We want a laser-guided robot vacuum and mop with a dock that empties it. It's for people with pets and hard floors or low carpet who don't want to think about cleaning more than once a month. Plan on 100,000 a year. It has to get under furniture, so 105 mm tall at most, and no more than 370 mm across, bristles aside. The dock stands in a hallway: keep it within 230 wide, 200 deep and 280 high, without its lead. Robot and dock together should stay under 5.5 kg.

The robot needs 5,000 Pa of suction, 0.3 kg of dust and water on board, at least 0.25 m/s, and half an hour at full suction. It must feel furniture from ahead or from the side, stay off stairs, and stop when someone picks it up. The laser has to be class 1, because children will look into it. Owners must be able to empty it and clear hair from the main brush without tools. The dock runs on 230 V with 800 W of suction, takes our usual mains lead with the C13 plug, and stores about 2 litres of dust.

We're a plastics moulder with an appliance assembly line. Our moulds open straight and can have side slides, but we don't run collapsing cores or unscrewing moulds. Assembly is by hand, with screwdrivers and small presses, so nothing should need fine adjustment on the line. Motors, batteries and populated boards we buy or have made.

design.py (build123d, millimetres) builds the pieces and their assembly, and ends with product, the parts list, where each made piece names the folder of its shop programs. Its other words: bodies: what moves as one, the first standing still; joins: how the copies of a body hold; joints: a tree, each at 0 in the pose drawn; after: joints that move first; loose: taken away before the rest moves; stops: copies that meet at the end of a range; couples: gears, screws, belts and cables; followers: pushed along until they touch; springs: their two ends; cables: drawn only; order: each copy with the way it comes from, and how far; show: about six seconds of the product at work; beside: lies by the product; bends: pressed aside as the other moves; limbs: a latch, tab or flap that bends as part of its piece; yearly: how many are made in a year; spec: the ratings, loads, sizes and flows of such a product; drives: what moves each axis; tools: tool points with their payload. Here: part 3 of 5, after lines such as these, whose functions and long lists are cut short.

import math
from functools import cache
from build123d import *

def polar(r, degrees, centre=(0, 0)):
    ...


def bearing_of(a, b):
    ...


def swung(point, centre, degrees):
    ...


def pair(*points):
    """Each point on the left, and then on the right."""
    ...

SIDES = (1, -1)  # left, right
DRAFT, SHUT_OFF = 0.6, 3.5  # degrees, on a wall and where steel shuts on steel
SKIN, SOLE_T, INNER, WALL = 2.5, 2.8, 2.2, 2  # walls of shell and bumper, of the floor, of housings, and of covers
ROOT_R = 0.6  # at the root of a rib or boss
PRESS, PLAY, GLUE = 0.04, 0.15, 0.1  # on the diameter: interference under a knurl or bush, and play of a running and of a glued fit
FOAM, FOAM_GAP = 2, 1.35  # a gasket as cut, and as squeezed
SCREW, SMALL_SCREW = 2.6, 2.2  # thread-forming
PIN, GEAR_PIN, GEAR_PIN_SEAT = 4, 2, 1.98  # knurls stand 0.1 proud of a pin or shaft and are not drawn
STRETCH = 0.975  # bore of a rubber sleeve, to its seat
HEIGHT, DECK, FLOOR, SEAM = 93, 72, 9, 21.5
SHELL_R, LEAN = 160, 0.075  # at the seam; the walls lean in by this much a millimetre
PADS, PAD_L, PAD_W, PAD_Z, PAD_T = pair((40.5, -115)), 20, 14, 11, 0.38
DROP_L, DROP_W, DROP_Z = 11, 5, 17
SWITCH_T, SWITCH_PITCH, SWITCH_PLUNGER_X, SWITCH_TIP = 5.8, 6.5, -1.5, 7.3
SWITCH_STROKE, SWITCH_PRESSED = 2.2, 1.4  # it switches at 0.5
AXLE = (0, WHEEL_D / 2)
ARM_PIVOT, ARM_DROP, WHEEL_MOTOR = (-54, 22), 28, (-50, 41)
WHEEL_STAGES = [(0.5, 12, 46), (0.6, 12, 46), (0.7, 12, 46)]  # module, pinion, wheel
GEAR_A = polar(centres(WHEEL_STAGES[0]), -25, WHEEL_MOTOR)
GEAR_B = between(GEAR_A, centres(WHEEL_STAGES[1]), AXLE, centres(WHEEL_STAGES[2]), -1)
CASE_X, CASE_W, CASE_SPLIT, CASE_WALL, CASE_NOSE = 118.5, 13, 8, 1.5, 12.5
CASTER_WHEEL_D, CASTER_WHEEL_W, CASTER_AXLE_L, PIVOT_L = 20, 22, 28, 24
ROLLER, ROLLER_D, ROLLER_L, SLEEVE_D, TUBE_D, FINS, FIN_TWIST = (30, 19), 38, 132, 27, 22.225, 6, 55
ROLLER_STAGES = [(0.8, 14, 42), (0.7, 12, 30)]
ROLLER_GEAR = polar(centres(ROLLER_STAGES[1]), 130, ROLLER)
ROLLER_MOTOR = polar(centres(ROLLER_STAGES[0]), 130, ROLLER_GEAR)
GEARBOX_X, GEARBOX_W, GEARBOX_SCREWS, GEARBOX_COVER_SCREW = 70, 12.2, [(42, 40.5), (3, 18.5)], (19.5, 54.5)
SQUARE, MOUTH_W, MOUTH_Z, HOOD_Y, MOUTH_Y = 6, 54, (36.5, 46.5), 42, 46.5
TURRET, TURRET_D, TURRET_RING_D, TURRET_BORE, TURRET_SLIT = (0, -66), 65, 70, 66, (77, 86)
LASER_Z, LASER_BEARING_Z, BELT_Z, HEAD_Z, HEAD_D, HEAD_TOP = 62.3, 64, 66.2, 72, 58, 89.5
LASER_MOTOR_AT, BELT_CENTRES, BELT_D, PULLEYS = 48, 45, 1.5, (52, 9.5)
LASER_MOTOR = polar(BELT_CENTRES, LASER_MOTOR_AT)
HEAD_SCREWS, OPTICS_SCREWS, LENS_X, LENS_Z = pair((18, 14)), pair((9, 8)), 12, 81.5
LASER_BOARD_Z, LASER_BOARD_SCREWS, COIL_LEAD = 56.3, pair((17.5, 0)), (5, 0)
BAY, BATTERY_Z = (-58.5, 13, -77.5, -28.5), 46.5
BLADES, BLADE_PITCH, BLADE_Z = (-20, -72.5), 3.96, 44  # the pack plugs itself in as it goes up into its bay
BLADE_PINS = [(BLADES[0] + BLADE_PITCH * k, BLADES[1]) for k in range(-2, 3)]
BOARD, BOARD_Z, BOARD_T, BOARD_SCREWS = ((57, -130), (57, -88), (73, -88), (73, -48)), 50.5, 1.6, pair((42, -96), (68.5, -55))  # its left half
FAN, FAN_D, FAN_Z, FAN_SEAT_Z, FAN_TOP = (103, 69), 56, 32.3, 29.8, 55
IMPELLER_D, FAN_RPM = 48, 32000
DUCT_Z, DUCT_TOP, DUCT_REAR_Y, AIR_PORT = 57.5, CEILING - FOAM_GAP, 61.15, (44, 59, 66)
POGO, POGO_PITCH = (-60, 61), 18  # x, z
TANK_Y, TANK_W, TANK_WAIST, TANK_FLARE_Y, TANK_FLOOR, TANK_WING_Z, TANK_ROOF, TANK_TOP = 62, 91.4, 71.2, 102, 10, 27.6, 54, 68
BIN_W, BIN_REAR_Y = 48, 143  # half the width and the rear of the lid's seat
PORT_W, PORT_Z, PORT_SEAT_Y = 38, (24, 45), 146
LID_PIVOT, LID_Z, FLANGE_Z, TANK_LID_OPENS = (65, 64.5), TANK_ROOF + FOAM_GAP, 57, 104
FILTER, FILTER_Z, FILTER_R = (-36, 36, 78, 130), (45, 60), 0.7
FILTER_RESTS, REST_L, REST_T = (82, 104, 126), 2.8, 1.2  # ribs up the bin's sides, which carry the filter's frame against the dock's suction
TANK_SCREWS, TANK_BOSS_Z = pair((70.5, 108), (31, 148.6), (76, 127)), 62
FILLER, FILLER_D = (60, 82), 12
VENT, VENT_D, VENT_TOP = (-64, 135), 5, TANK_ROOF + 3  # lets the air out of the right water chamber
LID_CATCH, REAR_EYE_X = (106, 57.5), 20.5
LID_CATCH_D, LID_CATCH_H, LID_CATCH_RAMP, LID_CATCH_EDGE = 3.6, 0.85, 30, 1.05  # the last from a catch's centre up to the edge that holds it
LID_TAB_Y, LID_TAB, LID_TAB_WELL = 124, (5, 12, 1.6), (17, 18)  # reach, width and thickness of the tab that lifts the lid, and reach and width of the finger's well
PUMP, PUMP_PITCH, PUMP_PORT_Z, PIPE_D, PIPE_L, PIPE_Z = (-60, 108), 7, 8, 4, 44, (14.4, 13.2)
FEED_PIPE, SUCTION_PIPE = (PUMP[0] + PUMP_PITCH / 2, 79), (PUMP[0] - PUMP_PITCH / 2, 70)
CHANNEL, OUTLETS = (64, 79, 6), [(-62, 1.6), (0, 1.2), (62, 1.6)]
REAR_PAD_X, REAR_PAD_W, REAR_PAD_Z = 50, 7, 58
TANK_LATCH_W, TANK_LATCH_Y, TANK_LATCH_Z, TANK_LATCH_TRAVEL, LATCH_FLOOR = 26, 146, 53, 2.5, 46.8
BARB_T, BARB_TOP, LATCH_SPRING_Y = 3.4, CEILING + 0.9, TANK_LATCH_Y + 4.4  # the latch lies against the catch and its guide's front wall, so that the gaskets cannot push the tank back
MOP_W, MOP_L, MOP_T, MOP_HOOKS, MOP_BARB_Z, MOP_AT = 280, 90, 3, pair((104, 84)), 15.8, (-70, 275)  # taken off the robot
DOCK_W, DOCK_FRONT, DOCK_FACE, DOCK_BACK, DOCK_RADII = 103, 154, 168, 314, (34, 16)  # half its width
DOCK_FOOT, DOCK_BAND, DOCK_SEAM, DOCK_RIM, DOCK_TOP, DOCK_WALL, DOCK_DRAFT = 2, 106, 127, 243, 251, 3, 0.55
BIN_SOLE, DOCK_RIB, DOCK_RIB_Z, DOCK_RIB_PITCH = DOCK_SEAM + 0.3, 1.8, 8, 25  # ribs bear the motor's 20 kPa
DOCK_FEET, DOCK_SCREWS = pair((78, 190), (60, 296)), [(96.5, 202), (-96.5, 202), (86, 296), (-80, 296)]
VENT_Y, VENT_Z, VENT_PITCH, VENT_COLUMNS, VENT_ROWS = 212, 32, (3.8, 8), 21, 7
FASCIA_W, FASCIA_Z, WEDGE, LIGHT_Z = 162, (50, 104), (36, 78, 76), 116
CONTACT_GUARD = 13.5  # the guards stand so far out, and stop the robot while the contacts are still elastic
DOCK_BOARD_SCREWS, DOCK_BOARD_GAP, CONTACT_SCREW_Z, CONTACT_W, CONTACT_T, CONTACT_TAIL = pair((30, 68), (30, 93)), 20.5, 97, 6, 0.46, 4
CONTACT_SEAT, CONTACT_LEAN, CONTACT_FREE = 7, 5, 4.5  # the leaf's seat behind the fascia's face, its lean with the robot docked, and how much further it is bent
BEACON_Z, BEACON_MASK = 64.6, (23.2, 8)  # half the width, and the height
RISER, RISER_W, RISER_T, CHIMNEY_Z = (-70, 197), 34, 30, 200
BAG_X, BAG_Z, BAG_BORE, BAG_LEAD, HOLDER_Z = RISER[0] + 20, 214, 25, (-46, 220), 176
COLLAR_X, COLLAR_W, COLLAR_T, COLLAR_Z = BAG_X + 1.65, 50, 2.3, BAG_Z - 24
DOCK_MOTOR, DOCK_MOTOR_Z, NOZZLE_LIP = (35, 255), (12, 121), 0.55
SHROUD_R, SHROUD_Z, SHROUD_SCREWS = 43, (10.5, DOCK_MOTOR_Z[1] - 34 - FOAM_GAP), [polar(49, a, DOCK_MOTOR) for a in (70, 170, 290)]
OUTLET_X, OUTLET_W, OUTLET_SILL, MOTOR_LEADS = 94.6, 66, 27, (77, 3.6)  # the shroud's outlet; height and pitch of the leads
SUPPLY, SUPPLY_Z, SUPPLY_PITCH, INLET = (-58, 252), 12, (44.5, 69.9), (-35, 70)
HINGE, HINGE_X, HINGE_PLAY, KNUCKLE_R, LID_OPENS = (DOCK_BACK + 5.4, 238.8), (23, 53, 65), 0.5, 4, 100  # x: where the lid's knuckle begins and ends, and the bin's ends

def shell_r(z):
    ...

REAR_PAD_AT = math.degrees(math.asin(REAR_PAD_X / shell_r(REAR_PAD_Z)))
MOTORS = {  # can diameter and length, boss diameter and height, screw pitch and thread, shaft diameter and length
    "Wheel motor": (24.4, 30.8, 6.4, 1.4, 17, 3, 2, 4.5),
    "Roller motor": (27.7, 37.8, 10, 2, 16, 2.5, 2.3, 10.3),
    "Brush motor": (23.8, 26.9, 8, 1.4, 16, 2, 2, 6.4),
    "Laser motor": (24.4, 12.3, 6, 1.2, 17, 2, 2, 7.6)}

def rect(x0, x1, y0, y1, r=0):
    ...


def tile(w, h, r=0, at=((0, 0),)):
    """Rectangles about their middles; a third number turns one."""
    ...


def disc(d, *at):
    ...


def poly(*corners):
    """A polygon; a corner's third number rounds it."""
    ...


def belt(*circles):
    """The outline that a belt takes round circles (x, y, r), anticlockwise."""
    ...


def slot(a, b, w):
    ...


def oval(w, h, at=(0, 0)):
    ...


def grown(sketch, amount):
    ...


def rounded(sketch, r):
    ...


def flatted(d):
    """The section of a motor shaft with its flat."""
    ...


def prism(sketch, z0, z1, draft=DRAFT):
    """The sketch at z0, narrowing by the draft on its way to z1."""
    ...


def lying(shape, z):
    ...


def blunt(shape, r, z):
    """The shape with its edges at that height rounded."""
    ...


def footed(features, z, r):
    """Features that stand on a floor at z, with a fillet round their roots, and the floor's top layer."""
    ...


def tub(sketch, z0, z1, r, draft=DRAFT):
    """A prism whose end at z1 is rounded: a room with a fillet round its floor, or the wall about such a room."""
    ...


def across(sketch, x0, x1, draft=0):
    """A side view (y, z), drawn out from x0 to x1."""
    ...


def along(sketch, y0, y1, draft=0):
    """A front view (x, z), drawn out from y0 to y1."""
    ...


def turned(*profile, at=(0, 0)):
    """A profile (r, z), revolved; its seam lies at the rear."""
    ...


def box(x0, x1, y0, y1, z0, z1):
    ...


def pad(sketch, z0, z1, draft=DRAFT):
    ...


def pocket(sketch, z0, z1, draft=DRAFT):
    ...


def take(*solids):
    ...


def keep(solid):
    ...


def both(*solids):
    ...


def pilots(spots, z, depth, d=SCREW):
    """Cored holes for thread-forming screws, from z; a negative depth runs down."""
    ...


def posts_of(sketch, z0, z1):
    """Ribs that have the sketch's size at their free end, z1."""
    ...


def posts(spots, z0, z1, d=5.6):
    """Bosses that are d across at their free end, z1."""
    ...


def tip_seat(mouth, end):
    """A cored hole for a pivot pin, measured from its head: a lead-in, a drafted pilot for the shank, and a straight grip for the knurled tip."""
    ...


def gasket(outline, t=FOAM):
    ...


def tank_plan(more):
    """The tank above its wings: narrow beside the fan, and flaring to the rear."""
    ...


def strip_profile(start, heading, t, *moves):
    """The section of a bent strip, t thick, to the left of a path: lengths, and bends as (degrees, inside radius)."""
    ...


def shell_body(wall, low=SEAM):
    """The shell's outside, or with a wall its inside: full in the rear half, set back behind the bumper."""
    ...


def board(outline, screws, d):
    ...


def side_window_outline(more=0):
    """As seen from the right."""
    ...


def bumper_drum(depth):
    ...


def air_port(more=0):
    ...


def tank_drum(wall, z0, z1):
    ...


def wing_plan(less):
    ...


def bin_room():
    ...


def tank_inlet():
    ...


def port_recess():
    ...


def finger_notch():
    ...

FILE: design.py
def make_tank_body():
    """Open upward over the dust, and downward over the water on both sides of it."""
    pipes, roof, (x, y) = [FEED_PIPE, SUCTION_PIPE], TANK_ROOF - INNER, PUMP
    cradle = tile(1.2, 10, at=[(x + side * 6.65, y - 6) for side in SIDES]) + tile(5, 1.2, at=[(x, y - 12.65), (x, y + 16.65), (POGO[0] + 2.5, TANK_Y + 5.65)])  # shuts in the pump and the socket
    with BuildPart() as body:
        tower = prism(tank_plan(-0.15), SEAM, TANK_ROOF)
        add([tower, prism(wing_plan(0), SEAM, TANK_WING_Z - 0.2), footed(tower, TANK_WING_Z - 0.2, INNER / 2) & prism(wing_plan(0.5), SEAM, TANK_WING_Z + 2, 0)])
        keep(tank_drum(0, SEAM, TANK_ROOF))
        dry = rect(-BIN_W - 0.8, BIN_W + 0.8, 50, BIN_REAR_Y + 0.8) + rect(-PORT_W / 2 - WALL, PORT_W / 2 + WALL, 100, 180)
        chambers = prism(tank_plan(-0.15 - INNER) - dry, SEAM, roof) & tank_drum(INNER, SEAM - 1, TANK_ROOF)
        take(*[s.fillet(INNER / 2, s.edges() - lying(s, SEAM)) for s in chambers.solids()])
        take(*both(tub(wing_plan(INNER) & rect(TANK_WAIST - 10, SHELL_R, 0, TANK_FLARE_Y + 24), SEAM, TANK_WING_Z - WALL, INNER / 2)))
        take(bin_room(), tank_inlet(), *port_recess(),
             tub(rect(-TANK_LATCH_W / 2 - 3, TANK_LATCH_W / 2 + 3, TANK_LATCH_Y - 1, 154.6, 1), TANK_ROOF, LATCH_FLOOR, ROOT_R), prism(finger_notch(), TANK_ROOF, TANK_LATCH_Z - TANK_LATCH_TRAVEL - 0.6))
        # Filler neck, bosses and the seats of the pump's pipes
        add([posts([FILLER], TANK_ROOF, TANK_TOP - 4.5, FILLER_D + 3), posts(TANK_SCREWS, TANK_ROOF, TANK_BOSS_Z, 5), posts([(0, LATCH_SPRING_Y)], LATCH_FLOOR, TANK_LATCH_Z - 1.5 - TANK_LATCH_TRAVEL),
             posts([VENT], TANK_ROOF, VENT_TOP, VENT_D + 3), prism(cradle, TANK_ROOF, TANK_ROOF + 3, 0),
             prism(tile(REST_L - 0.4, REST_T, 0.5, pair(*[(BIN_W - 1.2 - REST_L / 2, rest) for rest in FILTER_RESTS])), TANK_ROOF, FLANGE_Z - 1.5, 0),
             *both(prism(rect(BIN_W + 1.2, BIN_W + 3, LID_PIVOT[0] - 1.1, LID_PIVOT[0] + 1.1), TANK_ROOF, LID_PIVOT[1] - 1.3))])
        take(prism(disc(PIPE_D + GLUE, *pipes), TANK_ROOF, roof, 0), prism(disc(VENT_D - PRESS, VENT), VENT_TOP, TANK_ROOF - 1, 0), prism(disc(VENT_D - 1.4, VENT), TANK_ROOF, roof, 0),
             prism(disc(FILLER_D, FILLER), TANK_TOP, roof - 1), pilots(TANK_SCREWS, TANK_BOSS_Z, -7, SMALL_SCREW))
    return body.part


def rear_pad_at(side):
    return Rot(0, 0, -side * REAR_PAD_AT) * Pos(0, shell_r(REAR_PAD_Z) + PAD_T + 0.3, REAR_PAD_Z) * Rot(90, 0, 0)


def tank_top_plan():
    reach, width = LID_TAB_WELL
    well = tile(2 * reach, width, 5, [(BIN_W, LID_TAB_Y)])
    return (tank_plan(2.4) & rect(0.2 - TANK_W, TANK_W - 0.2, TANK_Y + 0.2, 180)) - rect(-BIN_W - 1, BIN_W + 1, 50, BIN_REAR_Y + 1.2) - well


def tank_top_notches():
    """For the finger, the socket, the lid's pivots and catches, the rear eyes, the legs of the pads and the leads."""
    slits = [rear_pad_at(side) * Rot(-90, 0, 0) * prism(tile(1.5, 8, at=[(s * (PAD_L / 2 - 0.05), -2)]), TANK_ROOF - REAR_PAD_Z, REAR_PAD_W / 2 + 0.2) for side in SIDES for s in SIDES]
    return [prism(finger_notch(), TANK_ROOF, TANK_TOP), prism(rect(POGO[0] - 7, POGO[0] + 7, TANK_Y - 1, TANK_Y + 2.9), TANK_ROOF, TANK_TOP, SHUT_OFF),
            *both(across(belt((*LID_PIVOT, 1.28), (LID_PIVOT[0], 50, 2.15)), BIN_W, BIN_W + 3.4) & prism(rect(BIN_W + 0.2, BIN_W + 9, 55, 75), TANK_ROOF, TANK_TOP, SHUT_OFF),
                  prism(tile(4.4, 4.4, at=[(BIN_W + 1.5, LID_CATCH[0])]), TANK_ROOF, LID_CATCH[1] + LID_CATCH_EDGE, SHUT_OFF),
                  prism(tile(4.2, 8, at=[(REAR_EYE_X, 156)]), TANK_ROOF, TANK_BOSS_Z + 0.6)), *slits,
            prism(rect(-BIN_W - 4, BIN_W + 4, BIN_REAR_Y - 5, BIN_REAR_Y + 3.4), TANK_ROOF, TANK_ROOF + 4.2, SHUT_OFF)]


def make_tank_top():
    """Covers the pump, the latch and the leads; its edges ride on the bay's walls."""
    w, roof = TANK_LATCH_W / 2 + 0.2, TANK_TOP - INNER
    stop = LID_PIVOT[0] - (TANK_TOP - LID_PIVOT[1]) * math.tan(math.radians(TANK_LID_OPENS / 2))  # where the open lid leans on a finger
    lid_finger = rect(-BIN_W - 5, 6 - BIN_W, stop - 2, stop) + rect(-BIN_W - 5, -BIN_W - 1.2, stop - 1, TANK_Y + 1)
    with BuildPart() as top:
        add(prism(tank_top_plan(), TANK_ROOF, TANK_TOP) & shell_body(0))
        hollow = grown(tank_top_plan(), -1.6) - rect(-w - 1.5, w + 1.5, 100, 180)
        take(prism(hollow, TANK_ROOF, roof) & tank_drum(INNER, TANK_ROOF - 1, TANK_TOP), prism(rect(-w, w, TANK_LATCH_Y - 0.03, 154.6), TANK_ROOF, roof))
        add([posts(TANK_SCREWS, roof, TANK_BOSS_Z, 7), prism(lid_finger, TANK_TOP, TANK_ROOF), prism(tile(1.4, 4, at=[VENT]), roof, VENT_TOP + 0.1)])  # the last keeps the vent plug in
        take(prism(disc(4.6, *TANK_SCREWS), TANK_TOP, TANK_BOSS_Z + 1.6), prism(disc(2.4, *TANK_SCREWS), TANK_BOSS_Z, TANK_TOP, 0), prism(disc(FILLER_D + 6.6, FILLER), roof - 1, TANK_TOP, 0),
             box(-9.2, 9.2, TANK_LATCH_Y + 0.12, TANK_LATCH_Y + BARB_T + 0.3, roof - 1, TANK_TOP), *tank_top_notches())
    return top.part


def lid_plan(less=0):
    return rect(less - BIN_W - 0.7, BIN_W + 0.7 - less, TANK_Y + 0.4 + less, BIN_REAR_Y + 0.7 - less, max(2.2 - less * 0.6, 1.4))


def lid_room():
    """Its three ribs hold the filter down."""
    ribs = tile(1.6, 56, 0.7, [(x, (FILTER[2] + FILTER[3]) / 2) for x in (-24, 0, 24)])
    return blunt(prism(lid_plan(1.6), LID_Z, TANK_TOP - 1.6) - prism(ribs, TANK_TOP - 1, FILTER_Z[1]), 0.8, TANK_TOP - 1.6)


def lid_tab():
    x, (y0, y1) = BIN_W + LID_TAB[0], [LID_TAB_Y - side * LID_TAB[1] / 2 for side in SIDES]
    return poly((BIN_W, y0), (x, y0, 1.5), (x, y1, 1.5), (BIN_W, y1))


def make_tank_lid():
    with BuildPart() as lid:
        pad(lid_plan(), LID_Z, TANK_TOP)
        take(lid_room())
        add(both(across(disc(2.4, LID_PIVOT), BIN_W, BIN_W + 3)))
        pad(lid_tab(), TANK_TOP - LID_TAB[2], TANK_TOP)
        add(both(across(disc(LID_CATCH_D, LID_CATCH), BIN_W + 0.6, BIN_W + 0.6 + LID_CATCH_H, 90 - LID_CATCH_RAMP)))  # they click into the tank's top, and keep it shut when the tank is out
        take(along(air_port(), TANK_Y - 1, TANK_Y + 2.6), prism(rect(-10, 10, BIN_REAR_Y - 5, BIN_REAR_Y - 2, 1), TANK_TOP, TANK_TOP - 0.7, 0))
    return lid.part


def make_lid_seal():
    return gasket(lid_plan(-0.2) - lid_plan(1.8))


def make_filter_frame():
    x0, x1, y0, y1 = FILTER
    with BuildPart() as frame:
        pad(lid_plan(2), FLANGE_Z - 1.4, FLANGE_Z, 0)
        pad(lid_plan(3.2) - grown(lid_plan(3.2), -1.2), FLANGE_Z, FLANGE_Z + FOAM, 0)  # backs the seal
        add(tub(rect(x0 - 1.7, x1 + 1.7, y0 - 1.7, y1 + 1.7, 2), FLANGE_Z - 1.4, FILTER_Z[0], 1.4))
        flange, top = [frame.faces().filter_by_position(Axis.Z, z - 0.01, z + 0.01).sort_by(SortBy.AREA)[-1] for z in (FLANGE_Z - 1.4, FLANGE_Z)]
        fillet([*flange.inner_wires()[0].edges(), *top.edges()], FILTER_R)
        take(tub(rect(x0 - 0.11, x1 + 0.11, y0 - 0.11, y1 + 0.11, 1), FLANGE_Z, FILTER_Z[0] + 1.4, FILTER_R),
             prism(tile(33, 14.6, 1, [(x, (y0 + y1) / 2 + y) for x in (-17.5, 17.5) for y in (-16.6, 0, 16.6)]), FILTER_Z[0], FILTER_Z[0] + 2, 0))
    return frame.part


def make_filter_seal():
    """Seals the filter's frame in the lid, and holds it there."""
    return gasket(grown(lid_plan(1.6), 0.6) - lid_plan(3.2))


def filter_layer(z0, z1, more=0):
    with BuildPart() as layer:
        pad(grown(rect(*FILTER, 1), more), FILTER_Z[0] + z0, FILTER_Z[0] + z1, 0)
    return layer.part


def make_filter_mesh():
    return filter_layer(1.4, 1.7, -FILTER_R)


def make_filter_sponge():
    return filter_layer(1.7, 4.7, 0.5)


def make_pleated_filter():
    """The foam band round it is drawn squeezed, as part of its rim"""
    x0, x1, y0, y1 = FILTER
    low, top, count = FILTER_Z[0] + 4.7, FILTER_Z[1], 14
    folds = [(x0 + 1 + (x1 - x0 - 2) * k / (2 * count), (low + 0.4, top - 1.4)[k % 2]) for k in range(2 * count + 1)]
    with BuildPart() as paper:
        pad(rect(*FILTER, 1) - rect(x0 + 1.5, x1 - 1.5, y0 + 1.5, y1 - 1.5), low, top, 0)
        add(along(poly(*folds, *[(x, z + 1.2) for x, z in reversed(folds)]), y0 + 1, y1 - 1))
    return paper.part


def make_tank_latch():
    """Pressed down by its shelf, it draws its barb from behind the deck's rib."""
    w, y, z, roof = TANK_LATCH_W / 2 - 0.15, TANK_LATCH_Y, TANK_LATCH_Z, TANK_TOP - INNER
    barb = poly((y + 0.15, roof), (y + BARB_T, roof), (y + BARB_T - 0.06, BARB_TOP), (y + BARB_T - 0.8, BARB_TOP), (y + 0.2, TANK_TOP))
    with BuildPart() as latch:
        pad(rect(-w, w, y, y + 8.3), z, roof)
        pocket(rect(INNER - w, w - INNER, y + BARB_T, y + 12), roof, z + INNER)
        pad(rect(INNER - w, w - INNER, y + 7, y + 10.8, 1), z, z + INNER)
        add(across(barb, -10, 10) & prism(rect(-9, 9, y - 1, y + 4), roof, DECK))
        pad(disc(5.6, (0, LATCH_SPRING_Y)), z, z - 1.5, 0)
    return latch.part


def make_port_flap():
    """Fixed along its top; the dock's suction lifts the rest off its seat."""
    (z0, z1), w = PORT_Z, PORT_W / 2 - 1
    with BuildPart() as flap:
        add([along(rect(-w, w, z0 + 0.6, z1 - 0.3, 1), PORT_SEAT_Y - 0.1, PORT_SEAT_Y + 1.2), along(rect(-w, w, z1 - 3.6, z1 - 0.3, 1), PORT_SEAT_Y, PORT_SEAT_Y + 2.6)])
    return flap.part


def make_inlet_flap():
    """Fixed along its top."""
    (z0, z1), w, y = MOUTH_Z, MOUTH_W / 2 + 2, TANK_Y + 2.35
    with BuildPart() as flap:
        add([along(rect(-w, w, z0 - 2, z1 + 5, 1), y, y + 0.7), along(rect(-w, w, z1 + 2, z1 + 5, 1), y, y + 2)])
    return flap.part


def make_filler_plug():
    neck = TANK_TOP - 4.5
    with BuildPart() as plug:
        add(turned((0, neck + 1.6), (FILLER_D / 2 + 2.5, neck + 1.6), (FILLER_D / 2 + 2.5, neck), (FILLER_D / 2 + 0.3, neck), (FILLER_D / 2 + 0.15, neck - 5), (FILLER_D / 2 - 1.6, neck - 5), (FILLER_D / 2 - 1.6, neck), (0, neck)))
        pad(tile(10, 2, 0.8), neck + 1.6, TANK_TOP - 0.3, 0)
        pocket(disc(1.3, (0, 3)), neck, neck + 1.6, 0)  # lets air in as the pump draws
    return plug.part


def mop_outline(less=0):
    return rounded(disc(2 * (SHELL_R - 2 - less)) & rect(less - MOP_W / 2, MOP_W / 2 - less, SHELL_R - 2 - MOP_L + less, 200), 4 - less)


def make_mop_cloth():
    with BuildPart() as cloth:
        pad(mop_outline(), 0, MOP_T, 0)
    return cloth.part


def mop_taper():
    """The sides of the left tab and of the window that its barb is cored through."""
    x, y = MOP_HOOKS[0]
    return prism(rect(x - 2, x + 3.7, y - 6, y + 6), MOP_T, 20, SHUT_OFF)


def mop_window():
    return mop_taper() & box(MOP_HOOKS[0][0] + 1.6, MOP_W, 0, MOP_W, MOP_T, MOP_BARB_Z)


def make_mop_bracket():
    """Its two tabs catch in the chassis's slots, and let go when it is pulled down."""
    with BuildPart() as bracket:
        pad(mop_outline(1), FLOOR - 0.5, MOP_T)
        pocket(mop_outline(1 + INNER), FLOOR - 0.5, MOP_T + INNER)
        ribs = [tile(1.6, 200, at=[(30 * k + 15, SHELL_R - 50) for k in range(-4, 4)]), tile(300, 1.6, at=[(0, 98), (0, 126)])]  # they keep the cloth flat on the floor
        add([prism(rib & mop_outline(2), MOP_T, FLOOR - 1, 0) for rib in ribs])
        pocket(disc(6, *[(x, CHANNEL[1]) for x, _ in OUTLETS]), MOP_T, FLOOR, 0)
        x, y = MOP_HOOKS[0]
        hook = poly((x + 0.2, MOP_T), (x + 1.65, MOP_T), (x + 1.8, MOP_BARB_Z - 1), (x + 2.8, MOP_BARB_Z), (x + 2.8, MOP_BARB_Z + 0.5), (x + 1.4, 19), (x + 0.6, 19))
        take(*both(mop_window()))
        add(both(along(hook, y - 7, y + 7) & mop_taper()))
    return bracket.part


# ---------------------------------------------------------------- dock

def dock_plan(less=0, front=DOCK_FRONT, front_radii=DOCK_RADII):
    w, back, (left, right) = DOCK_W - less, DOCK_BACK - less, [r - less for r in DOCK_RADII]
    return poly((-w, front + less, front_radii[0] - less), (w, front + less, front_radii[1] - less), (w, back, right), (-w, back, left))


def dock_lean(z):
    """How far the lower housing's walls stand in at a height."""
    return (DOCK_SEAM - z) * math.tan(math.radians(DOCK_DRAFT))


def face_plan(less):
    side = dock_lean(DOCK_BAND)
    return dock_plan(less + side, DOCK_FACE - side, (19, 14))


def vent_pins():
    spots = [(VENT_Y + c * VENT_PITCH[0], VENT_Z + (r + c % 2 / 2) * VENT_PITCH[1]) for c in range(VENT_COLUMNS) for r in range(VENT_ROWS - c % 2)]
    return across(disc(3.2, *spots), DOCK_W - 5, DOCK_W + 8)


def nozzle_outline(more=0):
    return rect(-PORT_W / 2 - 0.5 - more, PORT_W / 2 + 0.5 + more, PORT_Z[0] - more, PORT_Z[1] + more, 2.5 + more)


def dock_front_pins():
    return [along(rect(-FASCIA_W / 2 - 0.2, FASCIA_W / 2 + 0.2, FASCIA_Z[0] - 0.2, FASCIA_Z[1] + 0.2, 2), 130, DOCK_FACE + 4), along(nozzle_outline(0.1), 130, DOCK_FACE + 4.5),
            along(disc(4, (0, LIGHT_Z)), 130, DOCK_FRONT + 4)]


def inlet_pins():
    return along(tile(27.5, 32, 2, [INLET]) + disc(3.4, *[(INLET[0] + s * 20, INLET[1]) for s in SIDES]), DOCK_BACK - 4, DOCK_BACK + 20)


def supply_screws():
    return [(SUPPLY[0] + a * SUPPLY_PITCH[0] / 2, SUPPLY[1] + b * SUPPLY_PITCH[1] / 2) for a in SIDES for b in SIDES]


def motor_ribs(start, z0, z1):
    """They run out from the suction motor's axis."""
    return [Pos(*DOCK_MOTOR) * Rot(0, 0, 30 * k) * prism(rect(start, 180, -DOCK_RIB / 2, DOCK_RIB / 2), z0, z1) for k in range(12)]


def shroud_plan(less, end):
    """At its foot: round the motor, and on to the vents."""
    x, y = DOCK_MOTOR
    return disc(2 * (SHROUD_R + 0.8 - less), DOCK_MOTOR) + rect(x, end, y - OUTLET_W / 2 + less, y + OUTLET_W / 2 - less)


def dock_room():
    step = DOCK_BAND + DOCK_WALL
    return prism(dock_plan(DOCK_WALL), DOCK_SEAM, step, DOCK_DRAFT) + tub(face_plan(DOCK_WALL), step, DOCK_FOOT + DOCK_WALL, DOCK_WALL / 2, DOCK_DRAFT)


def make_dock_base():
    floor = DOCK_FOOT + DOCK_WALL
    with BuildPart() as base:
        add([prism(dock_plan(), DOCK_SEAM, DOCK_BAND, DOCK_DRAFT), prism(face_plan(0), DOCK_BAND, DOCK_FOOT, DOCK_DRAFT)])
        take(dock_room())
        # Columns, the motor's seat and the supply's posts
        add([posts(DOCK_SCREWS[2:], floor, DOCK_SEAM, 8), *both(posts_of(slot(DOCK_SCREWS[0], (110, DOCK_SCREWS[0][1]), 8), floor, DOCK_SEAM) & prism(dock_plan(1), DOCK_SEAM, floor, DOCK_DRAFT)),
             posts([DOCK_MOTOR], floor, DOCK_MOTOR_Z[0] + 5, 54), posts(supply_screws(), floor, SUPPLY_Z, 6), posts(SHROUD_SCREWS, floor, SHROUD_Z[0], 6),
             prism(tile(2, 24, at=[(x, RISER[1]) for x in (-45, 0)]), floor, sum(PORT_Z) / 2 - RISER_W / 2)])
        add([rib & prism(face_plan(1), DOCK_BAND, DOCK_FOOT, DOCK_DRAFT) for rib in motor_ribs(26, floor, SHROUD_Z[0])])
        add([prism(shroud_plan(0.6, OUTLET_X + 1.9), floor, SHROUD_Z[0]) - prism(shroud_plan(2.4, OUTLET_X + 0.1), SHROUD_Z[0], floor),  # closes the shroud below
             prism(tile(DOCK_RIB, OUTLET_W, at=[(OUTLET_X + 1, DOCK_MOTOR[1])]), floor, OUTLET_SILL)])
        take(prism(disc(7.4, *DOCK_SCREWS), DOCK_FOOT, 60), prism(disc(5.6, *DOCK_SCREWS), 60, DOCK_SEAM - 12), pilots(DOCK_SCREWS, DOCK_SEAM, -10), prism(disc(50, DOCK_MOTOR), DOCK_MOTOR_Z[0] + 5, floor),
             pilots(supply_screws(), SUPPLY_Z, -7.6), pilots(SHROUD_SCREWS, SHROUD_Z[0], -6.6))
        take(vent_pins(), *dock_front_pins(), inlet_pins())
    return base.part


def riser_outline(more):
    return tile(RISER_W + 2 * more, RISER_T + 2 * more, max(2 + more, 1), [RISER])


def lid_stop():
    """Where the open lid's edge rests."""
    return swung((DOCK_BACK + 1.03, DOCK_RIM + 0.36), HINGE, -LID_OPENS)


def make_dock_bin():
    floor, hz, (x0, x1, x2), (stop_y, stop_z) = BIN_SOLE + DOCK_WALL, HINGE[1], HINGE_X, lid_stop()
    spokes = [Rot(0, 0, 60 * k) * rect(-1.2, 1.2, 0, 30) for k in range(6)]
    grille = Pos(*DOCK_MOTOR) * (disc(48) - spokes - disc(8) - (disc(30) - disc(26)))
    lug = poly((DOCK_BACK, hz - 11), (stop_y + 0.5, hz - 3), (stop_y + 0.6, stop_z), (DOCK_BACK, stop_z))
    with BuildPart() as bin_:
        pad(dock_plan(-1), DOCK_RIM - 0.2, BIN_SOLE, DOCK_DRAFT)
        take(tub(dock_plan(DOCK_WALL - 1), DOCK_RIM - 0.2, floor, DOCK_WALL / 2, DOCK_DRAFT))
        pocket(disc(5.4, *DOCK_SCREWS[:2]), floor, floor + DOCK_WALL, 0)  # the screws' heads lie flat beside the fillet
        # Locating rib, the duct's socket and seats; chimney, filter rim and the ribs between which the air runs under the bag
        add([prism(dock_plan(DOCK_WALL + 0.2) - dock_plan(DOCK_WALL + 1.8) - tile(16, 10, at=DOCK_SCREWS[:2]), BIN_SOLE, BIN_SOLE - 3, 0),
             prism(riser_outline(2) - tile(RISER_W + 0.3, RISER_T + 0.3, at=[RISER]), BIN_SOLE, BIN_SOLE - 3, 0), prism(disc(8, *DOCK_SCREWS), BIN_SOLE, DOCK_SEAM, 0)])
        inside = [prism(riser_outline(0), floor, CHIMNEY_Z), prism(disc(74, DOCK_MOTOR) - disc(70, DOCK_MOTOR), floor, floor + 3, 0), *motor_ribs(36, floor, floor + DOCK_RIB_Z)]
        add(footed(inside, floor, DOCK_RIB / 2) & prism(dock_plan(1.5), BIN_SOLE, CHIMNEY_Z, 0))
        # Knuckles, and a ledge between them, on which the open lid rests
        add([across(lug, -80, 80) & prism(rect(a, b, 300, 330), stop_z, 200) for a, b in ((-x2, -x1 - HINGE_PLAY), (HINGE_PLAY - x0, x0 - HINGE_PLAY), (x1 + HINGE_PLAY, x2))])
        pocket(tile(8.4, 14, at=pair((5.4, DOCK_BACK + 8.1), (16.2, DOCK_BACK + 8.1))), hz - 12, stop_z - DOCK_WALL)  # leaves the ledge on five gussets
        pocket(tile(7, 14, at=pair(((x1 + x2) / 2, DOCK_BACK + 8.1))), hz - 12, hz - 4.4)
        take(prism(riser_outline(-2), DOCK_SEAM, CHIMNEY_Z), prism(grille + disc(2.9, *DOCK_SCREWS) + disc(5, BAG_LEAD), DOCK_SEAM - 1, floor, 0), prism(disc(10, BAG_LEAD), BIN_SOLE + 1.5, floor, 0),
             *both(across(disc(PIN + PLAY, HINGE), x1, 80)))
    return bin_.part


def hinge_seat():
    _, x1, x2 = HINGE_X
    return Pos(x2 + HINGE_PLAY, *HINGE) * Rot(0, 90, 0) * tip_seat(x2 + HINGE_PLAY - x1 - 0.1, PIVOT_L + 1.5)


def make_dock_lid():
    low, under, (hy, hz), (x0, x1, _) = DOCK_RIM + 0.4, DOCK_TOP - DOCK_WALL, HINGE, HINGE_X
    with BuildPart() as lid:
        pad(dock_plan(-1), low, DOCK_TOP)
        fillet(lid.edges().group_by(Axis.Z)[-1], 1.2)
        # The top slopes off along the left side, round a flat panel
        panel = poly((14 - DOCK_W, DOCK_FRONT + 3, 26), (DOCK_W - 3, DOCK_FRONT + 3, 13), (DOCK_W - 3, DOCK_BACK - 3, 13), (14 - DOCK_W, DOCK_BACK - 3, 26))
        take(along(poly((-DOCK_W - 3, DOCK_TOP - 2.2), (45 - DOCK_W, DOCK_TOP), (-DOCK_W - 3, DOCK_TOP + 1)), DOCK_FRONT - 5, DOCK_BACK + 5) - prism(panel, DOCK_TOP - 3, DOCK_TOP + 2),
             prism(grown(panel, 0.8) - panel, DOCK_TOP, DOCK_TOP - 0.3, 0), prism(dock_plan(1.6), low, DOCK_TOP - 4.5), prism(grown(panel, -2), low, under),
             prism(dock_plan(-0.2), low, low + 0.4, 0))
        # A grid of ribs, whose ends prop the bin's walls
        middle = (DOCK_FRONT + DOCK_BACK) / 2
        ribs = [(DOCK_RIB, 170, (DOCK_RIB_PITCH * k, middle)) for k in range(-3, 4)] + [(220, DOCK_RIB, (0, middle + DOCK_RIB_PITCH * k)) for k in range(-2, 3)]
        room = prism(dock_plan(1), under, low + 0.4, 0) + prism(dock_plan(DOCK_WALL - 0.5) & rect(-200, 200, 100, DOCK_BACK - 4.5), low + 0.4, under - DOCK_RIB_Z, 3)
        add([prism(tile(w, h, at=[spot]), under, under - DOCK_RIB_Z) & room for w, h, spot in ribs])
        knuckle = belt((hy, hz, KNUCKLE_R), (hy - 0.1, low + 1.5, KNUCKLE_R)) + rect(DOCK_BACK, hy - 0.1, low, low + 1.5 + KNUCKLE_R)
        knuckle -= poly((DOCK_BACK + 1, low + 6), (DOCK_BACK + 11, low - 4), (DOCK_BACK + 11, low + 6))  # slopes away behind the lid
        add(both((across(knuckle, 0, 80) & prism(rect(x0, x1, 300, 330), low + 6, hz - 5)) - hinge_seat()))
        take(*both(prism(rect(x0 + 2.4, x1 - 15.4, hy - 1.4, hy + 1.6, 1), DOCK_TOP, hz - 1.4)))  # cored to an even wall
    return lid.part


def make_dock_lid_seal():
    return gasket(dock_plan(-0.1) - dock_plan(1.9), 1.5)

def make_fascia():
    """Lies as seen from the front, (x, z), with its face on z = 0."""
    (z0, z1), (x0, x1, low), w = FASCIA_Z, WEDGE, FASCIA_W / 2
    guard = lambda less: poly((REAR_PAD_X - 8 + less, z0 + 1.5 + less), (REAR_PAD_X + 8 - less, z0 + 1.5 + less), (REAR_PAD_X + 8 - less, 69 - less, 7.5 - less), (REAR_PAD_X - 8 + less, 69 - less, 7.5 - less))
    wedge = lambda less: across(poly((low, -less * 1.1), (z1 + 1, 13 - less * 1.1), (z1 + 1, -5), (low, -5)), 0, 100) & prism(rect(x0 + less, x1 - less, low + less, z1 - less), -WALL if less else 0, 15)
    with BuildPart() as fascia:
        add([prism(rect(-w, w, z0, z1, 1.8), -DOCK_WALL - 0.05, 0, 0), prism(rect(-w - 2.5, w + 2.5, z0 - 2.5, z1 + 1.5, 2), -DOCK_WALL - 1.2, -DOCK_WALL - 0.05, 0)])
        add(both(wedge(0), prism(guard(0), 0, CONTACT_GUARD)))
        take(prism(rect(1.6 - w, w - 1.6, z0 + 1.6, z1 - 1.6, 1), -DOCK_WALL - 1.2, -WALL, 0), *both(wedge(INNER), prism(guard(1.6), -WALL, CONTACT_GUARD - 1.6),
             prism(tile(CONTACT_W + 2, 11, 1, [(REAR_PAD_X, REAR_PAD_Z + 1)]), CONTACT_GUARD - 2, CONTACT_GUARD + 1, 0)))
        contact_posts = pair((REAR_PAD_X, CONTACT_SCREW_Z))
        behind_wedges = across(poly((low, -1), (z1 + 1, 12), (z1 + 1, -DOCK_BOARD_GAP), (low, -DOCK_BOARD_GAP)), -w, w)
        add([posts(DOCK_BOARD_SCREWS, -1, -DOCK_BOARD_GAP), posts(contact_posts, 12, -CONTACT_SEAT) & behind_wedges])
        take(pilots(DOCK_BOARD_SCREWS, -DOCK_BOARD_GAP, 8), pilots(contact_posts, -CONTACT_SEAT, 13, SMALL_SCREW))  # the contacts' posts are cored to the wall
    return fascia.part


def make_beacon_mask():
    """Lies like the fascia, between it and the board. Its slits give each rear eye a narrow beam to follow, and its middle cell a wide one to find"""
    (w, h), back, ears = BEACON_MASK, -DOCK_BOARD_GAP, [spot for spot in DOCK_BOARD_SCREWS if spot[1] < BEACON_Z + 10]
    cells = tile(2.6, h - 2.8, at=pair((REAR_EYE_X, BEACON_Z))) + tile(14, h - 2.8, at=[(0, BEACON_Z)]) + tile(9.4, h - 2.8, at=pair((13.1, BEACON_Z)))
    with BuildPart() as mask:
        pad(tile(2 * w, h, at=[(0, BEACON_Z)]), back, -WALL - 0.05)
        pad(Sketch() + [slot(spot, (math.copysign(w, spot[0]), BEACON_Z + 1), 5) for spot in ears] + disc(9, *ears), back, back + 1.6, 0)
        take(prism(cells, back, -WALL), prism(disc(5.8, *ears), back, back + 1.6, 0))
    return mask.part


def contact_moves():
    """The leaf from its screwed end: down, leaning to the robot, forward, down the pad's face and back."""
    r = 2 * CONTACT_T
    return 2 * CONTACT_TAIL, (-CONTACT_LEAN, r), 30, (CONTACT_LEAN - 90, r), 20, (90, r), 2.4, (90, r), 4.6


def make_dock_contact():
    """Lies like the fascia, with its screw hole at the origin."""
    with BuildPart() as leaf:
        add(across(strip_profile((CONTACT_TAIL, 0), 180, CONTACT_T, *contact_moves()), -CONTACT_W / 2, CONTACT_W / 2))
        pocket(disc(2.4), -1, 1, 0)
    return leaf.part


def duct_body(way, less=0):
    """Half of the duct from the nozzle to the chimney, or of its bore"""
    x, y, z, h, top = *RISER, sum(PORT_Z) / 2, RISER_W / 2 - less, BIN_SOLE - FOAM_GAP + less
    path = poly((x - h, top), (x - h, z - h, 10 + h), (4 + h, z - h, 3), (4 + h, z + h, 3), (x + h, z + h, 6 + less), (x + h, top))
    back = y + way * (RISER_T / 2 - less)
    half = along(path, y, back, DRAFT).solid()
    return Part([half.fillet(less / 2 or WALL, half.edges().filter_by_position(Axis.Y, back - 0.01, back + 0.01).sort_by(Axis.Z)[:-1])])


def duct_nose(way):
    """The bore flares at the duct's open end, for the mould's shut-off"""
    x, y, h, top = *RISER, RISER_W / 2 - INNER + 0.7, BIN_SOLE - FOAM_GAP
    return along(rect(x - h, x + h, top - 3, top + 0.9), y, y + way * (RISER_T / 2 - INNER + 0.1), SHUT_OFF)


def duct_half(way):
    add(duct_body(way))
    take(duct_body(way, INNER), duct_nose(way))
    # Two pegs on the front half locate the rear one for welding
    y, pegs = RISER[1], [(RISER[0] + RISER_W / 2 + 1.8, 100), (0, (sum(PORT_Z) + RISER_W) / 2 + 1.8)]
    add(along(disc(5.6, *pegs), y, y + way * 3))
    add(along(disc(2.4 + GLUE * (way > 0), *pegs), y, y + 3), mode=Mode.SUBTRACT if way > 0 else Mode.ADD)


def make_dock_duct_front():
    wall = RISER[1] - RISER_T / 2
    with BuildPart() as duct:
        duct_half(-1)
        add(along(nozzle_outline(0.2), wall + 1, DOCK_FACE - 5, DRAFT))
        take(along(nozzle_outline(-1.5), wall + 2.5, DOCK_FACE - 5, DRAFT))
    return duct.part


def make_dock_duct_rear():
    with BuildPart() as duct:
        duct_half(1)
    return duct.part


def make_riser_seal():
    return gasket(riser_outline(-0.1) - riser_outline(-2.3))


def nozzle_sleeve(more):
    rings = ((DOCK_FACE + 0.6, 0), (DOCK_FACE - 5, 0), (152, 3.6))
    return loft([Pos(0, y, 0) * (Plane.XZ.location * nozzle_outline(more + out)) for y, out in rings], ruled=True, mode=Mode.PRIVATE)


def make_nozzle_seal():
    """A flared lip, which the tank's rear presses back by NOZZLE_LIP."""
    with BuildPart() as seal:
        add(nozzle_sleeve(0.7))
        take(nozzle_sleeve(-0.4), tank_drum(NOZZLE_LIP, SEAM - 5, TANK_ROOF))
    return seal.part


def bag_switch_at():
    """On the holder, where the lower edge of the bag's collar presses it."""
    return Pos(BAG_X - 0.05, RISER[1], COLLAR_Z - SWITCH_TIP + SWITCH_PRESSED) * Plane.YZ.location


def make_bag_holder():
    """Turns the air from the chimney into the bag, whose collar slides down two rails"""
    x, y, w, top = BAG_X, RISER[1], COLLAR_W / 2 + 0.3, BAG_Z + 19
    rail = lambda s: poly((x - 1, y + s * w), (x + 3.8, y + s * w), (x + 3.8, y + s * (w - 3.5)), (x + 6.4, y + s * (w - 3.5)), (x + 6.4, y + s * (w + 2.6)), (x - 1, y + s * (w + 2.6)))
    with BuildPart() as holder:
        pad(riser_outline(1.6) + rect(x - 2.6, x, y - w - 2.6, y + w + 2.6), HOLDER_Z, top)
        add([prism(rail(side), HOLDER_Z, top - 7) for side in SIDES])
        pad(tile(6, 1.8, at=[(x + 2, y + side * 16) for side in SIDES]), HOLDER_Z, COLLAR_Z)  # the collar stands on them
        pad(rect(x - 1, x + 1.8, y - 6, y + 6), HOLDER_Z, bag_switch_at().position.Z - 1.5)
        take(prism(riser_outline(-0.43), HOLDER_Z, CHIMNEY_Z), tub(riser_outline(-1.2), CHIMNEY_Z, top - WALL, ROOT_R), across(disc(BAG_BORE, (y, BAG_Z)), x + 1, x - 6, DRAFT))
    return holder.part


def make_bag_seal():
    return gasket(disc(36) - disc(BAG_BORE + 1), 3)


def make_motor_filter():
    return gasket(disc(71.5), 6)


def make_noise_foam():
    return gasket(tile(84, 62, 3), 6)


def make_motor_foot():
    z = DOCK_MOTOR_Z[0]
    with BuildPart() as foot:
        add(turned((14, DOCK_FOOT + DOCK_WALL), (25.4, DOCK_FOOT + DOCK_WALL), (25.55, z + 6), (20 * STRETCH, z + 6), (20 * STRETCH, z), (14, z)))
    return foot.part


def shroud_room():
    low, top = SHROUD_Z
    return prism(shroud_plan(SKIN, OUTLET_X + 5), low, top - SKIN) + prism(disc(2 * (SHROUD_R - DOCK_WALL), DOCK_MOTOR), top - SKIN, top, 0)


def lead_notch():
    x, y = DOCK_MOTOR
    return prism(rect(x - 50, x - 38, y - 6.6, y + 6.6), SHROUD_Z[1], SHROUD_Z[1] - 12, SHUT_OFF)


def make_motor_shroud():
    """Leads the motor's air and brush dust straight to the vents, shut off from the supply and the board"""
    low, top = SHROUD_Z
    with BuildPart() as shroud:
        pad(shroud_plan(0, OUTLET_X), low, top)
        pad(Sketch() + [slot(polar(30, bearing_of(DOCK_MOTOR, spot), DOCK_MOTOR), spot, 8) for spot in SHROUD_SCREWS], low, low + SKIN, 0)
        take(shroud_room(), lead_notch(), prism(disc(2.9, *SHROUD_SCREWS), low, low + SKIN, 0))
    return shroud.part


def make_shroud_seal():
    return gasket(disc(2 * SHROUD_R) - disc(2 * (SHROUD_R - DOCK_WALL)))


def make_motor_seal():
    z = DOCK_MOTOR_Z[1]
    with BuildPart() as seal:
        add(turned((26, z), (44.1, z), (44.1, z - 6), (48, z - 6), (48, z + 3), (27.8, z + 3), (27.8, BIN_SOLE + 1.2), (26, BIN_SOLE + 1.2)))
    return seal.part


def make_light_guide():
    with BuildPart() as guide:
        add([prism(disc(3.9), 0, DOCK_WALL + 0.4, 0), prism(disc(5.2), DOCK_WALL + 0.4, 32)])
    return guide.part


def make_dock_board():
    return board(rect(-38, 38, 60, 122, 2), DOCK_BOARD_SCREWS, 2.9)


# ---------------------------------------------------------------- bought parts

def screw(d, length, head_d, head_h, tip, flange=0):
    with BuildPart() as part:
        rim = [(flange / 2, 0), (flange / 2, 0.6), (head_d / 2, 0.6)] if flange else [(head_d / 2, 0)]
        add(turned((0, -length), (d / 2 - tip / 2, -length), (d / 2, tip - length), (d / 2, 0), *rim, (head_d / 2, head_h * 0.55), (head_d / 3, head_h), (0, head_h)))
        pocket(tile(head_d * 0.55, d * 0.24) + tile(d * 0.24, head_d * 0.55), head_h, head_h * 0.4, 0)
    return part.part


def tapping_screw(d, length, flange=0):
    return screw(d, length, 1.9 * d, 0.83 * d, 0.8 * d, flange)


def machine_screw(d, length):
    return screw(d, length, *{2: (4, 1.6), 2.5: (5, 2.1), 3: (5.6, 2.4)}[d], 0.3)


def ring(outer, inner, z0, z1):
    with BuildPart() as part:
        pad(disc(outer) - disc(inner), z0, z1, 0)
    return part.part


def dowel(d, length):
    with BuildPart() as pin:
        pad(disc(d), 0, length, 0)
        chamfer(pin.edges().filter_by(GeomType.CIRCLE), d / 10)
    return pin.part


def motor_can(name):
    """Its front lies on z = 0, and its shaft points to +z."""
    d, length, boss, boss_h, pitch, thread, shaft, _ = MOTORS[name]
    with BuildPart() as can:
        add(turned((0, boss_h), (boss / 2, boss_h), (boss / 2, 0), (d / 2, 0, 0.9), (d / 2, 2.5 - length), (d / 2 - 0.5, 2.5 - length), (d / 2 - 0.5, -length), (0, -length)))
        pad(tile(2, 0.4, at=[(0, s * d / 3) for s in SIDES]), -length, -length - 2, 0)  # terminals
        take(prism(disc(shaft + 0.05), -length, boss_h, 0), prism(disc(thread, *pair((pitch / 2, 0))), 0, -4, 0), prism(disc(d - 7), -4.5, 3 - length, 0))
    return can.part


def motor_rotor(name, tail=0):
    d, length, _, boss_h, _, _, shaft, out = MOTORS[name]
    with BuildPart() as rotor:
        add([prism(disc(shaft), -length - tail, boss_h + 0.1, 0), prism(flatted(shaft), boss_h + 0.1, out, 0), prism(disc(d - 8), -4.7, 3.2 - length, 0)])
    return rotor.part


def make_encoder_board():
    length = MOTORS["Wheel motor"][1]
    with BuildPart() as hall:
        pad(disc(22) - disc(4), -length - 2, -length - 3.2, 0)
        pad(tile(2, 4, at=[(*polar(8.5, a), a) for a in (135, 225)]) + tile(3, 9, at=[(8.6, 0)]), -length - 3.2, -length - 6, 0)
    return hall.part


def make_encoder_magnet():
    length = MOTORS["Wheel motor"][1]
    return ring(13, 2, -length - 3.8, -length - 6)


def make_switch():
    with BuildPart() as case:
        pad(rect(-6.4, 6.4, -1.5, 5, 0.4) - disc(GEAR_PIN, *pair((SWITCH_PITCH / 2, 0))), 0, SWITCH_T, 0)
        pad(tile(0.5, 3.5, at=[(x, -3.25) for x in (-5.08, 0, 5.08)]), SWITCH_T / 2 - 0.6, SWITCH_T / 2 + 0.6, 0)
        take(along(disc(1.7, (SWITCH_PLUNGER_X, SWITCH_T / 2)), 3.8 - SWITCH_STROKE, 6))
    return case.part


def make_plunger():
    with BuildPart() as plunger:
        add(along(disc(1.6, (SWITCH_PLUNGER_X, SWITCH_T / 2)), 3.8, SWITCH_TIP))
    return plunger.part


def make_drop_sensor():
    with BuildPart() as sensor:
        pad(tile(DROP_L, DROP_W), 0, 11, 0)
        pad(disc(3, *pair((2.4, 0))), 0, -1.2, 0)
    return sensor.part


def make_wall_sensor():
    with BuildPart() as sensor:
        add((along(side_window_outline(1.5), -135, -160) & bumper_drum(SKIN + 1.1)) - bumper_drum(SKIN + 5))
    return sensor.part


def blades(more=0):
    return tile(0.8 + more, 4 + more, at=BLADE_PINS)


def make_battery():
    x0, x1, y0, y1 = BAY
    y, z, r = (y0 + y1) / 2, FLOOR + WALL + 9.5, 9.5
    with BuildPart() as pack:
        cells = [(y - 14.2, z), (y + 4.8, z), (y + 14.2, z + 16.3), (y - 4.8, z + 16.3)]
        add(across(belt(*[(*c, r) for c in cells]), x0 + 1.5, x1 - 1.5))
        pad(rect(BLADES[0] - 13, BLADES[0] + 13, y0 + 1.2, y0 + 16), z, BLADE_Z, 0)  # its socket
        pocket(blades(0.04), BLADE_Z, BLADE_Z - 7, 0)
    return pack.part


def make_battery_plug():
    with BuildPart() as plug:
        pad(tile(21, 6.4, 0.5, [BLADES]), BOARD_Z, BLADE_Z, 0)
        pad(blades(), BLADE_Z, BLADE_Z - 6, 0)
        pad(disc(1.5, *BLADE_PINS), BOARD_Z, BOARD_Z + BOARD_T + 1, 0)
    return plug.part


def make_fan():
    """About its own axis; it draws from above and blows toward +x."""
    r, low = FAN_D / 2, FAN_Z + 7.7
    with BuildPart() as fan:
        add([turned((0, FAN_Z), (23, FAN_Z), (23, low), (r, low, 3), (r, FAN_TOP, 3), (14, FAN_TOP), (14, DUCT_Z + 1), (0, DUCT_Z + 1)), box(0, 30, -r, 24 - r, low + 1, FAN_TOP - 1)])
        take(prism(disc(2 * r - 3), low + 2.2, FAN_TOP - 1.5, 0), prism(disc(25), FAN_TOP - 2, DUCT_Z + 2, 0), box(0, 31, 1.5 - r, 22.5 - r, low + 2.2, FAN_TOP - 2.2), prism(disc(3.05), FAN_Z + 1, low + 3, 0))
    return fan.part


def impeller(d, eye, z0, z1, shaft, low, blades):
    with BuildPart() as wheel:
        add([prism(disc(d), z0, z0 + 1, 0), prism(disc(d) - disc(eye), z1 - 1, z1, 0), prism(disc(shaft), low, z0 + 3, 0)])
        add([Rot(0, 0, 360 * k / blades) * prism(slot((eye / 2, 0), polar(d / 2 - 0.6, 40), 0.9), z0, z1, 0) for k in range(blades)])
    return wheel.part


def make_fan_impeller():
    return impeller(IMPELLER_D, 24, FAN_Z + 10.3, FAN_TOP - 2, 3, FAN_Z + 1.1, 9)


def make_dock_motor():
    z0, z1 = DOCK_MOTOR_Z
    with BuildPart() as motor:
        add(turned((0, z0), (20, z0), (20, z0 + 10), (33, z0 + 14), (33, z1 - 38), (37, z1 - 34), (45, z1 - 34), (45, z1, 3), (0, z1)))
        take(prism(disc(86), z1 - 26, z1 - 1.5, 0), prism(disc(36), z1 - 2, z1, 0), prism(disc(8.05), z0 + 2, z1 - 20, 0), prism(disc(39), z0 + 18, z1 - 42, 0),
             prism(disc(8, *[polar(26, 45 * k) for k in range(8)]), z0 + 24, z1 - 20, 0), *[Rot(0, 0, 90 * k) * box(22, 40, -6, 6, z0 + 24, z0 + 40) for k in range(4)])
    return motor.part


def make_dock_motor_rotor():
    z0, z1 = DOCK_MOTOR_Z
    with BuildPart() as rotor:
        add([impeller(80, 34, z1 - 15, z1 - 2.5, 8, z0 + 2.1, 9), prism(disc(38), z0 + 18.2, z1 - 42.2, 0)])
    return rotor.part


def make_belt():
    big, small = [(*at, d / 2) for at, d in zip(((0, 0), LASER_MOTOR), PULLEYS)]
    path = Pos(0, 0, BELT_Z) * belt(big, small).wire()
    with BuildPart() as cord:
        sweep(Plane(path @ 0, z_dir=path % 0).location * disc(BELT_D), path)
    return cord.part


def make_optics():
    """The laser and the camera in one block, which stands on the head's board."""
    low = HEAD_Z + 5 + BOARD_T
    with BuildPart() as optics:
        add([box(-18, 18, -12, 2, low, LENS_Z + 5), along(disc(7, *pair((LENS_X, LENS_Z))), -12, -21)])
    return optics.part


def make_light_gate():
    with BuildPart() as gate:
        pad(tile(9, 6), LASER_BOARD_Z + BOARD_T, LASER_Z - INNER, 0)
        pad(tile(7 - GLUE, 4 - GLUE), LASER_Z - INNER, LASER_Z + 0.5, 0)
        pad(tile(1, 4 - GLUE, at=pair((1.7, 0))), LASER_Z + 0.5, LASER_Z + 4, 0)
    return gate.part


def make_speaker():
    with BuildPart() as speaker:
        add(turned((0, -4.4), (6.7, -4.4), (6.7, -2.5), (11.4, -2.5), (12, 0), (14, 0), (14, 1.1), (12, 1.1), (11, 0.4), (5, -1.2), (0, -0.2)))
    return speaker.part


def make_pump():
    ports = pair((PUMP_PITCH / 2, PUMP_PORT_Z))
    with BuildPart() as pump:
        add([box(-6, 6, -12, 0, 0, 11.7), along(disc(10, (0, 5.5)), 0, 16), along(disc(PIPE_D, *ports), -12, -17)])
        take(along(disc(2.6, *ports), -17, -9), box(-5, 5, -10, -4, 2, 10))
    return pump.part


def make_pump_hose(pipe):
    r = 3.4
    with BuildPart() as hose:
        with BuildLine() as path:
            FilletPolyline((0, 0, 0), (0, 0, PUMP_PORT_Z), (0, PUMP[1] - 12.2 - pipe[1], PUMP_PORT_Z), radius=r)
        sweep(disc(5.6) - disc(3.6), path.line)
    return hose.part


def make_pogo_pins():
    """Six sprung pins that carry the charge, the pump's current and the rear eyes' signals."""
    with BuildPart() as block:
        pad(rect(-POGO_PITCH / 2 - 3, POGO_PITCH / 2 + 3, -10, -4, 1) - disc(2.4, *pair((POGO_PITCH / 2, -7))), 0.5, 2, 0)
        add([box(-6, 6, -10, -2, -2, 2), along(disc(1.2, *[(2 * k - 5, 0) for k in range(6)]), -2, 0.3)])
    return block.part


def make_pogo_pads():
    with BuildPart() as block:
        add([box(-6, 6, 0.3, 5, TANK_ROOF - POGO[1], 2.9), box(-7.4, 7.4, 2.2, 5, TANK_ROOF - POGO[1], TANK_TOP - INNER - 0.1 - POGO[1])])
    return block.part


def make_rear_eye():
    """An infrared receiver that looks rearward through a hood."""
    with BuildPart() as eye:
        add([box(-3.2, 3.2, TANK_LATCH_Y - 0.05, 152.4, TANK_ROOF, TANK_TOP - INNER - 0.1), box(-2, 2, 152.4, 155.2, TANK_ROOF, TANK_BOSS_Z + 0.5)])
        take(box(-1.3, 1.3, 151, 156, TANK_ROOF + 3, TANK_BOSS_Z - 0.3))
    return eye.part


def make_bag():
    y, neck = RISER[1], COLLAR_X + COLLAR_T + 3
    sack = lambda less: across(rect(DOCK_FRONT + 6 + less, DOCK_BACK - 8 - less, BIN_SOLE + DOCK_WALL + DOCK_RIB_Z + 1 + less, DOCK_RIM - 5 - less, 12 - less), neck + less, DOCK_W - 8 - less)
    with BuildPart() as bag:
        add([sack(0), across(disc(32, (y, BAG_Z)), COLLAR_X, neck + 0.3), across(tile(COLLAR_W, 2 * (BAG_Z - COLLAR_Z), 3, [(y, BAG_Z)]), COLLAR_X, COLLAR_X + COLLAR_T)])  # with its card collar
        take(sack(0.6), across(disc(BAG_BORE + 1, (y, BAG_Z)), COLLAR_X - 1, neck + 1))
    return bag.part


def make_grommet():
    with BuildPart() as grommet:
        add(turned((0, -1.5), (4, -1.5, 0.6), (4, 0), (2.5, 0), (2.5, 1.5), (4, 1.5), (4, 3, 0.6), (0, 3)))
        pocket(oval(1.4, 2.8), -1.5, 3, 0)
    return grommet.part


def make_lead_grommet():
    """About the motor's axis; it slides down into the shroud's notch."""
    (z, pitch), top, r = MOTOR_LEADS, SHROUD_Z[1], SHROUD_R
    with BuildPart() as grommet:
        add([box(-r - 0.2, SKIN + 0.7 - r, -6.4, 6.4, top - 12.4, top), box(-r - 1.4, -r - 0.2, -7.5, 7.5, top - 13.5, top), box(SKIN + 0.7 - r, SKIN + 1.9 - r, -7.5, 7.5, top - 13.5, top - SKIN)])
        take(across(disc(2, *[(pitch * k, z) for k in (-1, 0, 1)]), -r - 2, 6 - r))
    return grommet.part


def make_supply():
    with BuildPart() as supply:
        pad(tile(50.8, 76.2) - disc(3.2, *[(x - SUPPLY[0], y - SUPPLY[1]) for x, y in supply_screws()]), 0, 1.6, 0)
        add([box(-14, 14, -15, 1, 1.6, 25), box(-16, -4, 15, 25, 1.6, 18), prism(disc(13, (10, 12)), 1.6, 23, 0), prism(disc(8.4, *pair((8.6, -23.6))), 1.6, 19, 0), prism(tile(12, 6, at=[(0, -34.6), (0, 34.6)]), 1.6, 10, 0)])
    return supply.part


def make_inlet():
    """IEC 60320 C14 with a fuse drawer; its flange lies on z = 0."""
    with BuildPart() as inlet:
        pad(belt((20, 0, 5), (13.5, 16, 2), (-13.5, 16, 2), (-20, 0, 5), (-13.5, -16, 2), (13.5, -16, 2)) - disc(3.4, *pair((20, 0))), 0, 3, 0)
        pad(tile(27.1, 31.6, 2.3), 0, -24, 0)
        pocket(poly((-12.3, -3.3), (12.3, -3.3), (12.3, 8.3), (7.3, 13.3), (-7.3, 13.3), (-12.3, 8.3)), 3, -13.5, 0)
        pocket(rect(-12, 12, -14.2, -6.2) - rect(-11.5, 11.5, -13.7, -6.7), 3, 1.5, 0)
        poles = [(-7, 3), (7, 3), (0, 7)]
        add([prism(tile(2, 4, at=poles), -14, 1.5, 0), prism(tile(0.8, 4.8, at=poles), -24, -32, 0)])
    return inlet.part


def make_nut():
    with BuildPart() as nut:
        pad(poly(*[polar(5.5 / math.sqrt(3), 60 * k) for k in range(6)]) - disc(3), 0, 2.4, 0)
        pad(disc(5.2) - disc(3), 2.4, 4, 0)  # holds the nylon ring
    return nut.part


def make_foot():
    with BuildPart() as foot:
        add(turned((0, 0), (6, 0), (5, -DOCK_FOOT), (0, -DOCK_FOOT)))
    return foot.part


# ---------------------------------------------------------------- places

OVER, FORWARD, REARWARD = Rot(180, 0, 0), Plane.XZ.location, Rot(0, 0, 180) * Plane.XZ.location  # where a piece's z points
SIDEWAYS = Plane.YZ.location
LASER, ROLLER_AXIS = Pos(*TURRET), Pos(0, *ROLLER) * SIDEWAYS
FASCIA = Pos(0, DOCK_FACE + dock_lean(0) - dock_lean(DOCK_BAND), 0) * Rot(DOCK_DRAFT, 0, 0) * FORWARD
BACK_WALL = Pos(INLET[0], DOCK_BACK - dock_lean(INLET[1]), INLET[1]) * Rot(-DOCK_DRAFT, 0, 0) * REARWARD


def at(spot, z=0, turn=0):
    return Pos(*spot, z) * Rot(0, 0, turn)


def in_case(side, spot=(0, 0), z=0, turn=0):
    """A place in a wheel's gear case, with z pointing outboard."""
    return Pos(side * CASE_X, 0, 0) * SIDEWAYS * at(spot, side * z, turn) * Rot(90 - 90 * side, 0, 0)


def in_gearbox(spot=(0, 0), z=0, turn=0):
    return Pos(GEARBOX_X, 0, 0) * SIDEWAYS * at(spot, z, turn)


def train(centres_, stages, turn=0):
    """How far each gear of a train stands turned, from the output back to the motor, so that their teeth mesh."""
    turns = [turn]
    for a, b, (_, small, large) in zip(centres_, centres_[1:], reversed(stages)):
        line = bearing_of(a, b)
        turns.append(line + 180 + 180 / small - (turns[-1] - line) * large / small)
    return turns


WHEEL_TURNS = train((AXLE, GEAR_B, GEAR_A, WHEEL_MOTOR), WHEEL_STAGES)
ROLLER_TURNS = train((ROLLER, ROLLER_GEAR, ROLLER_MOTOR), ROLLER_STAGES)
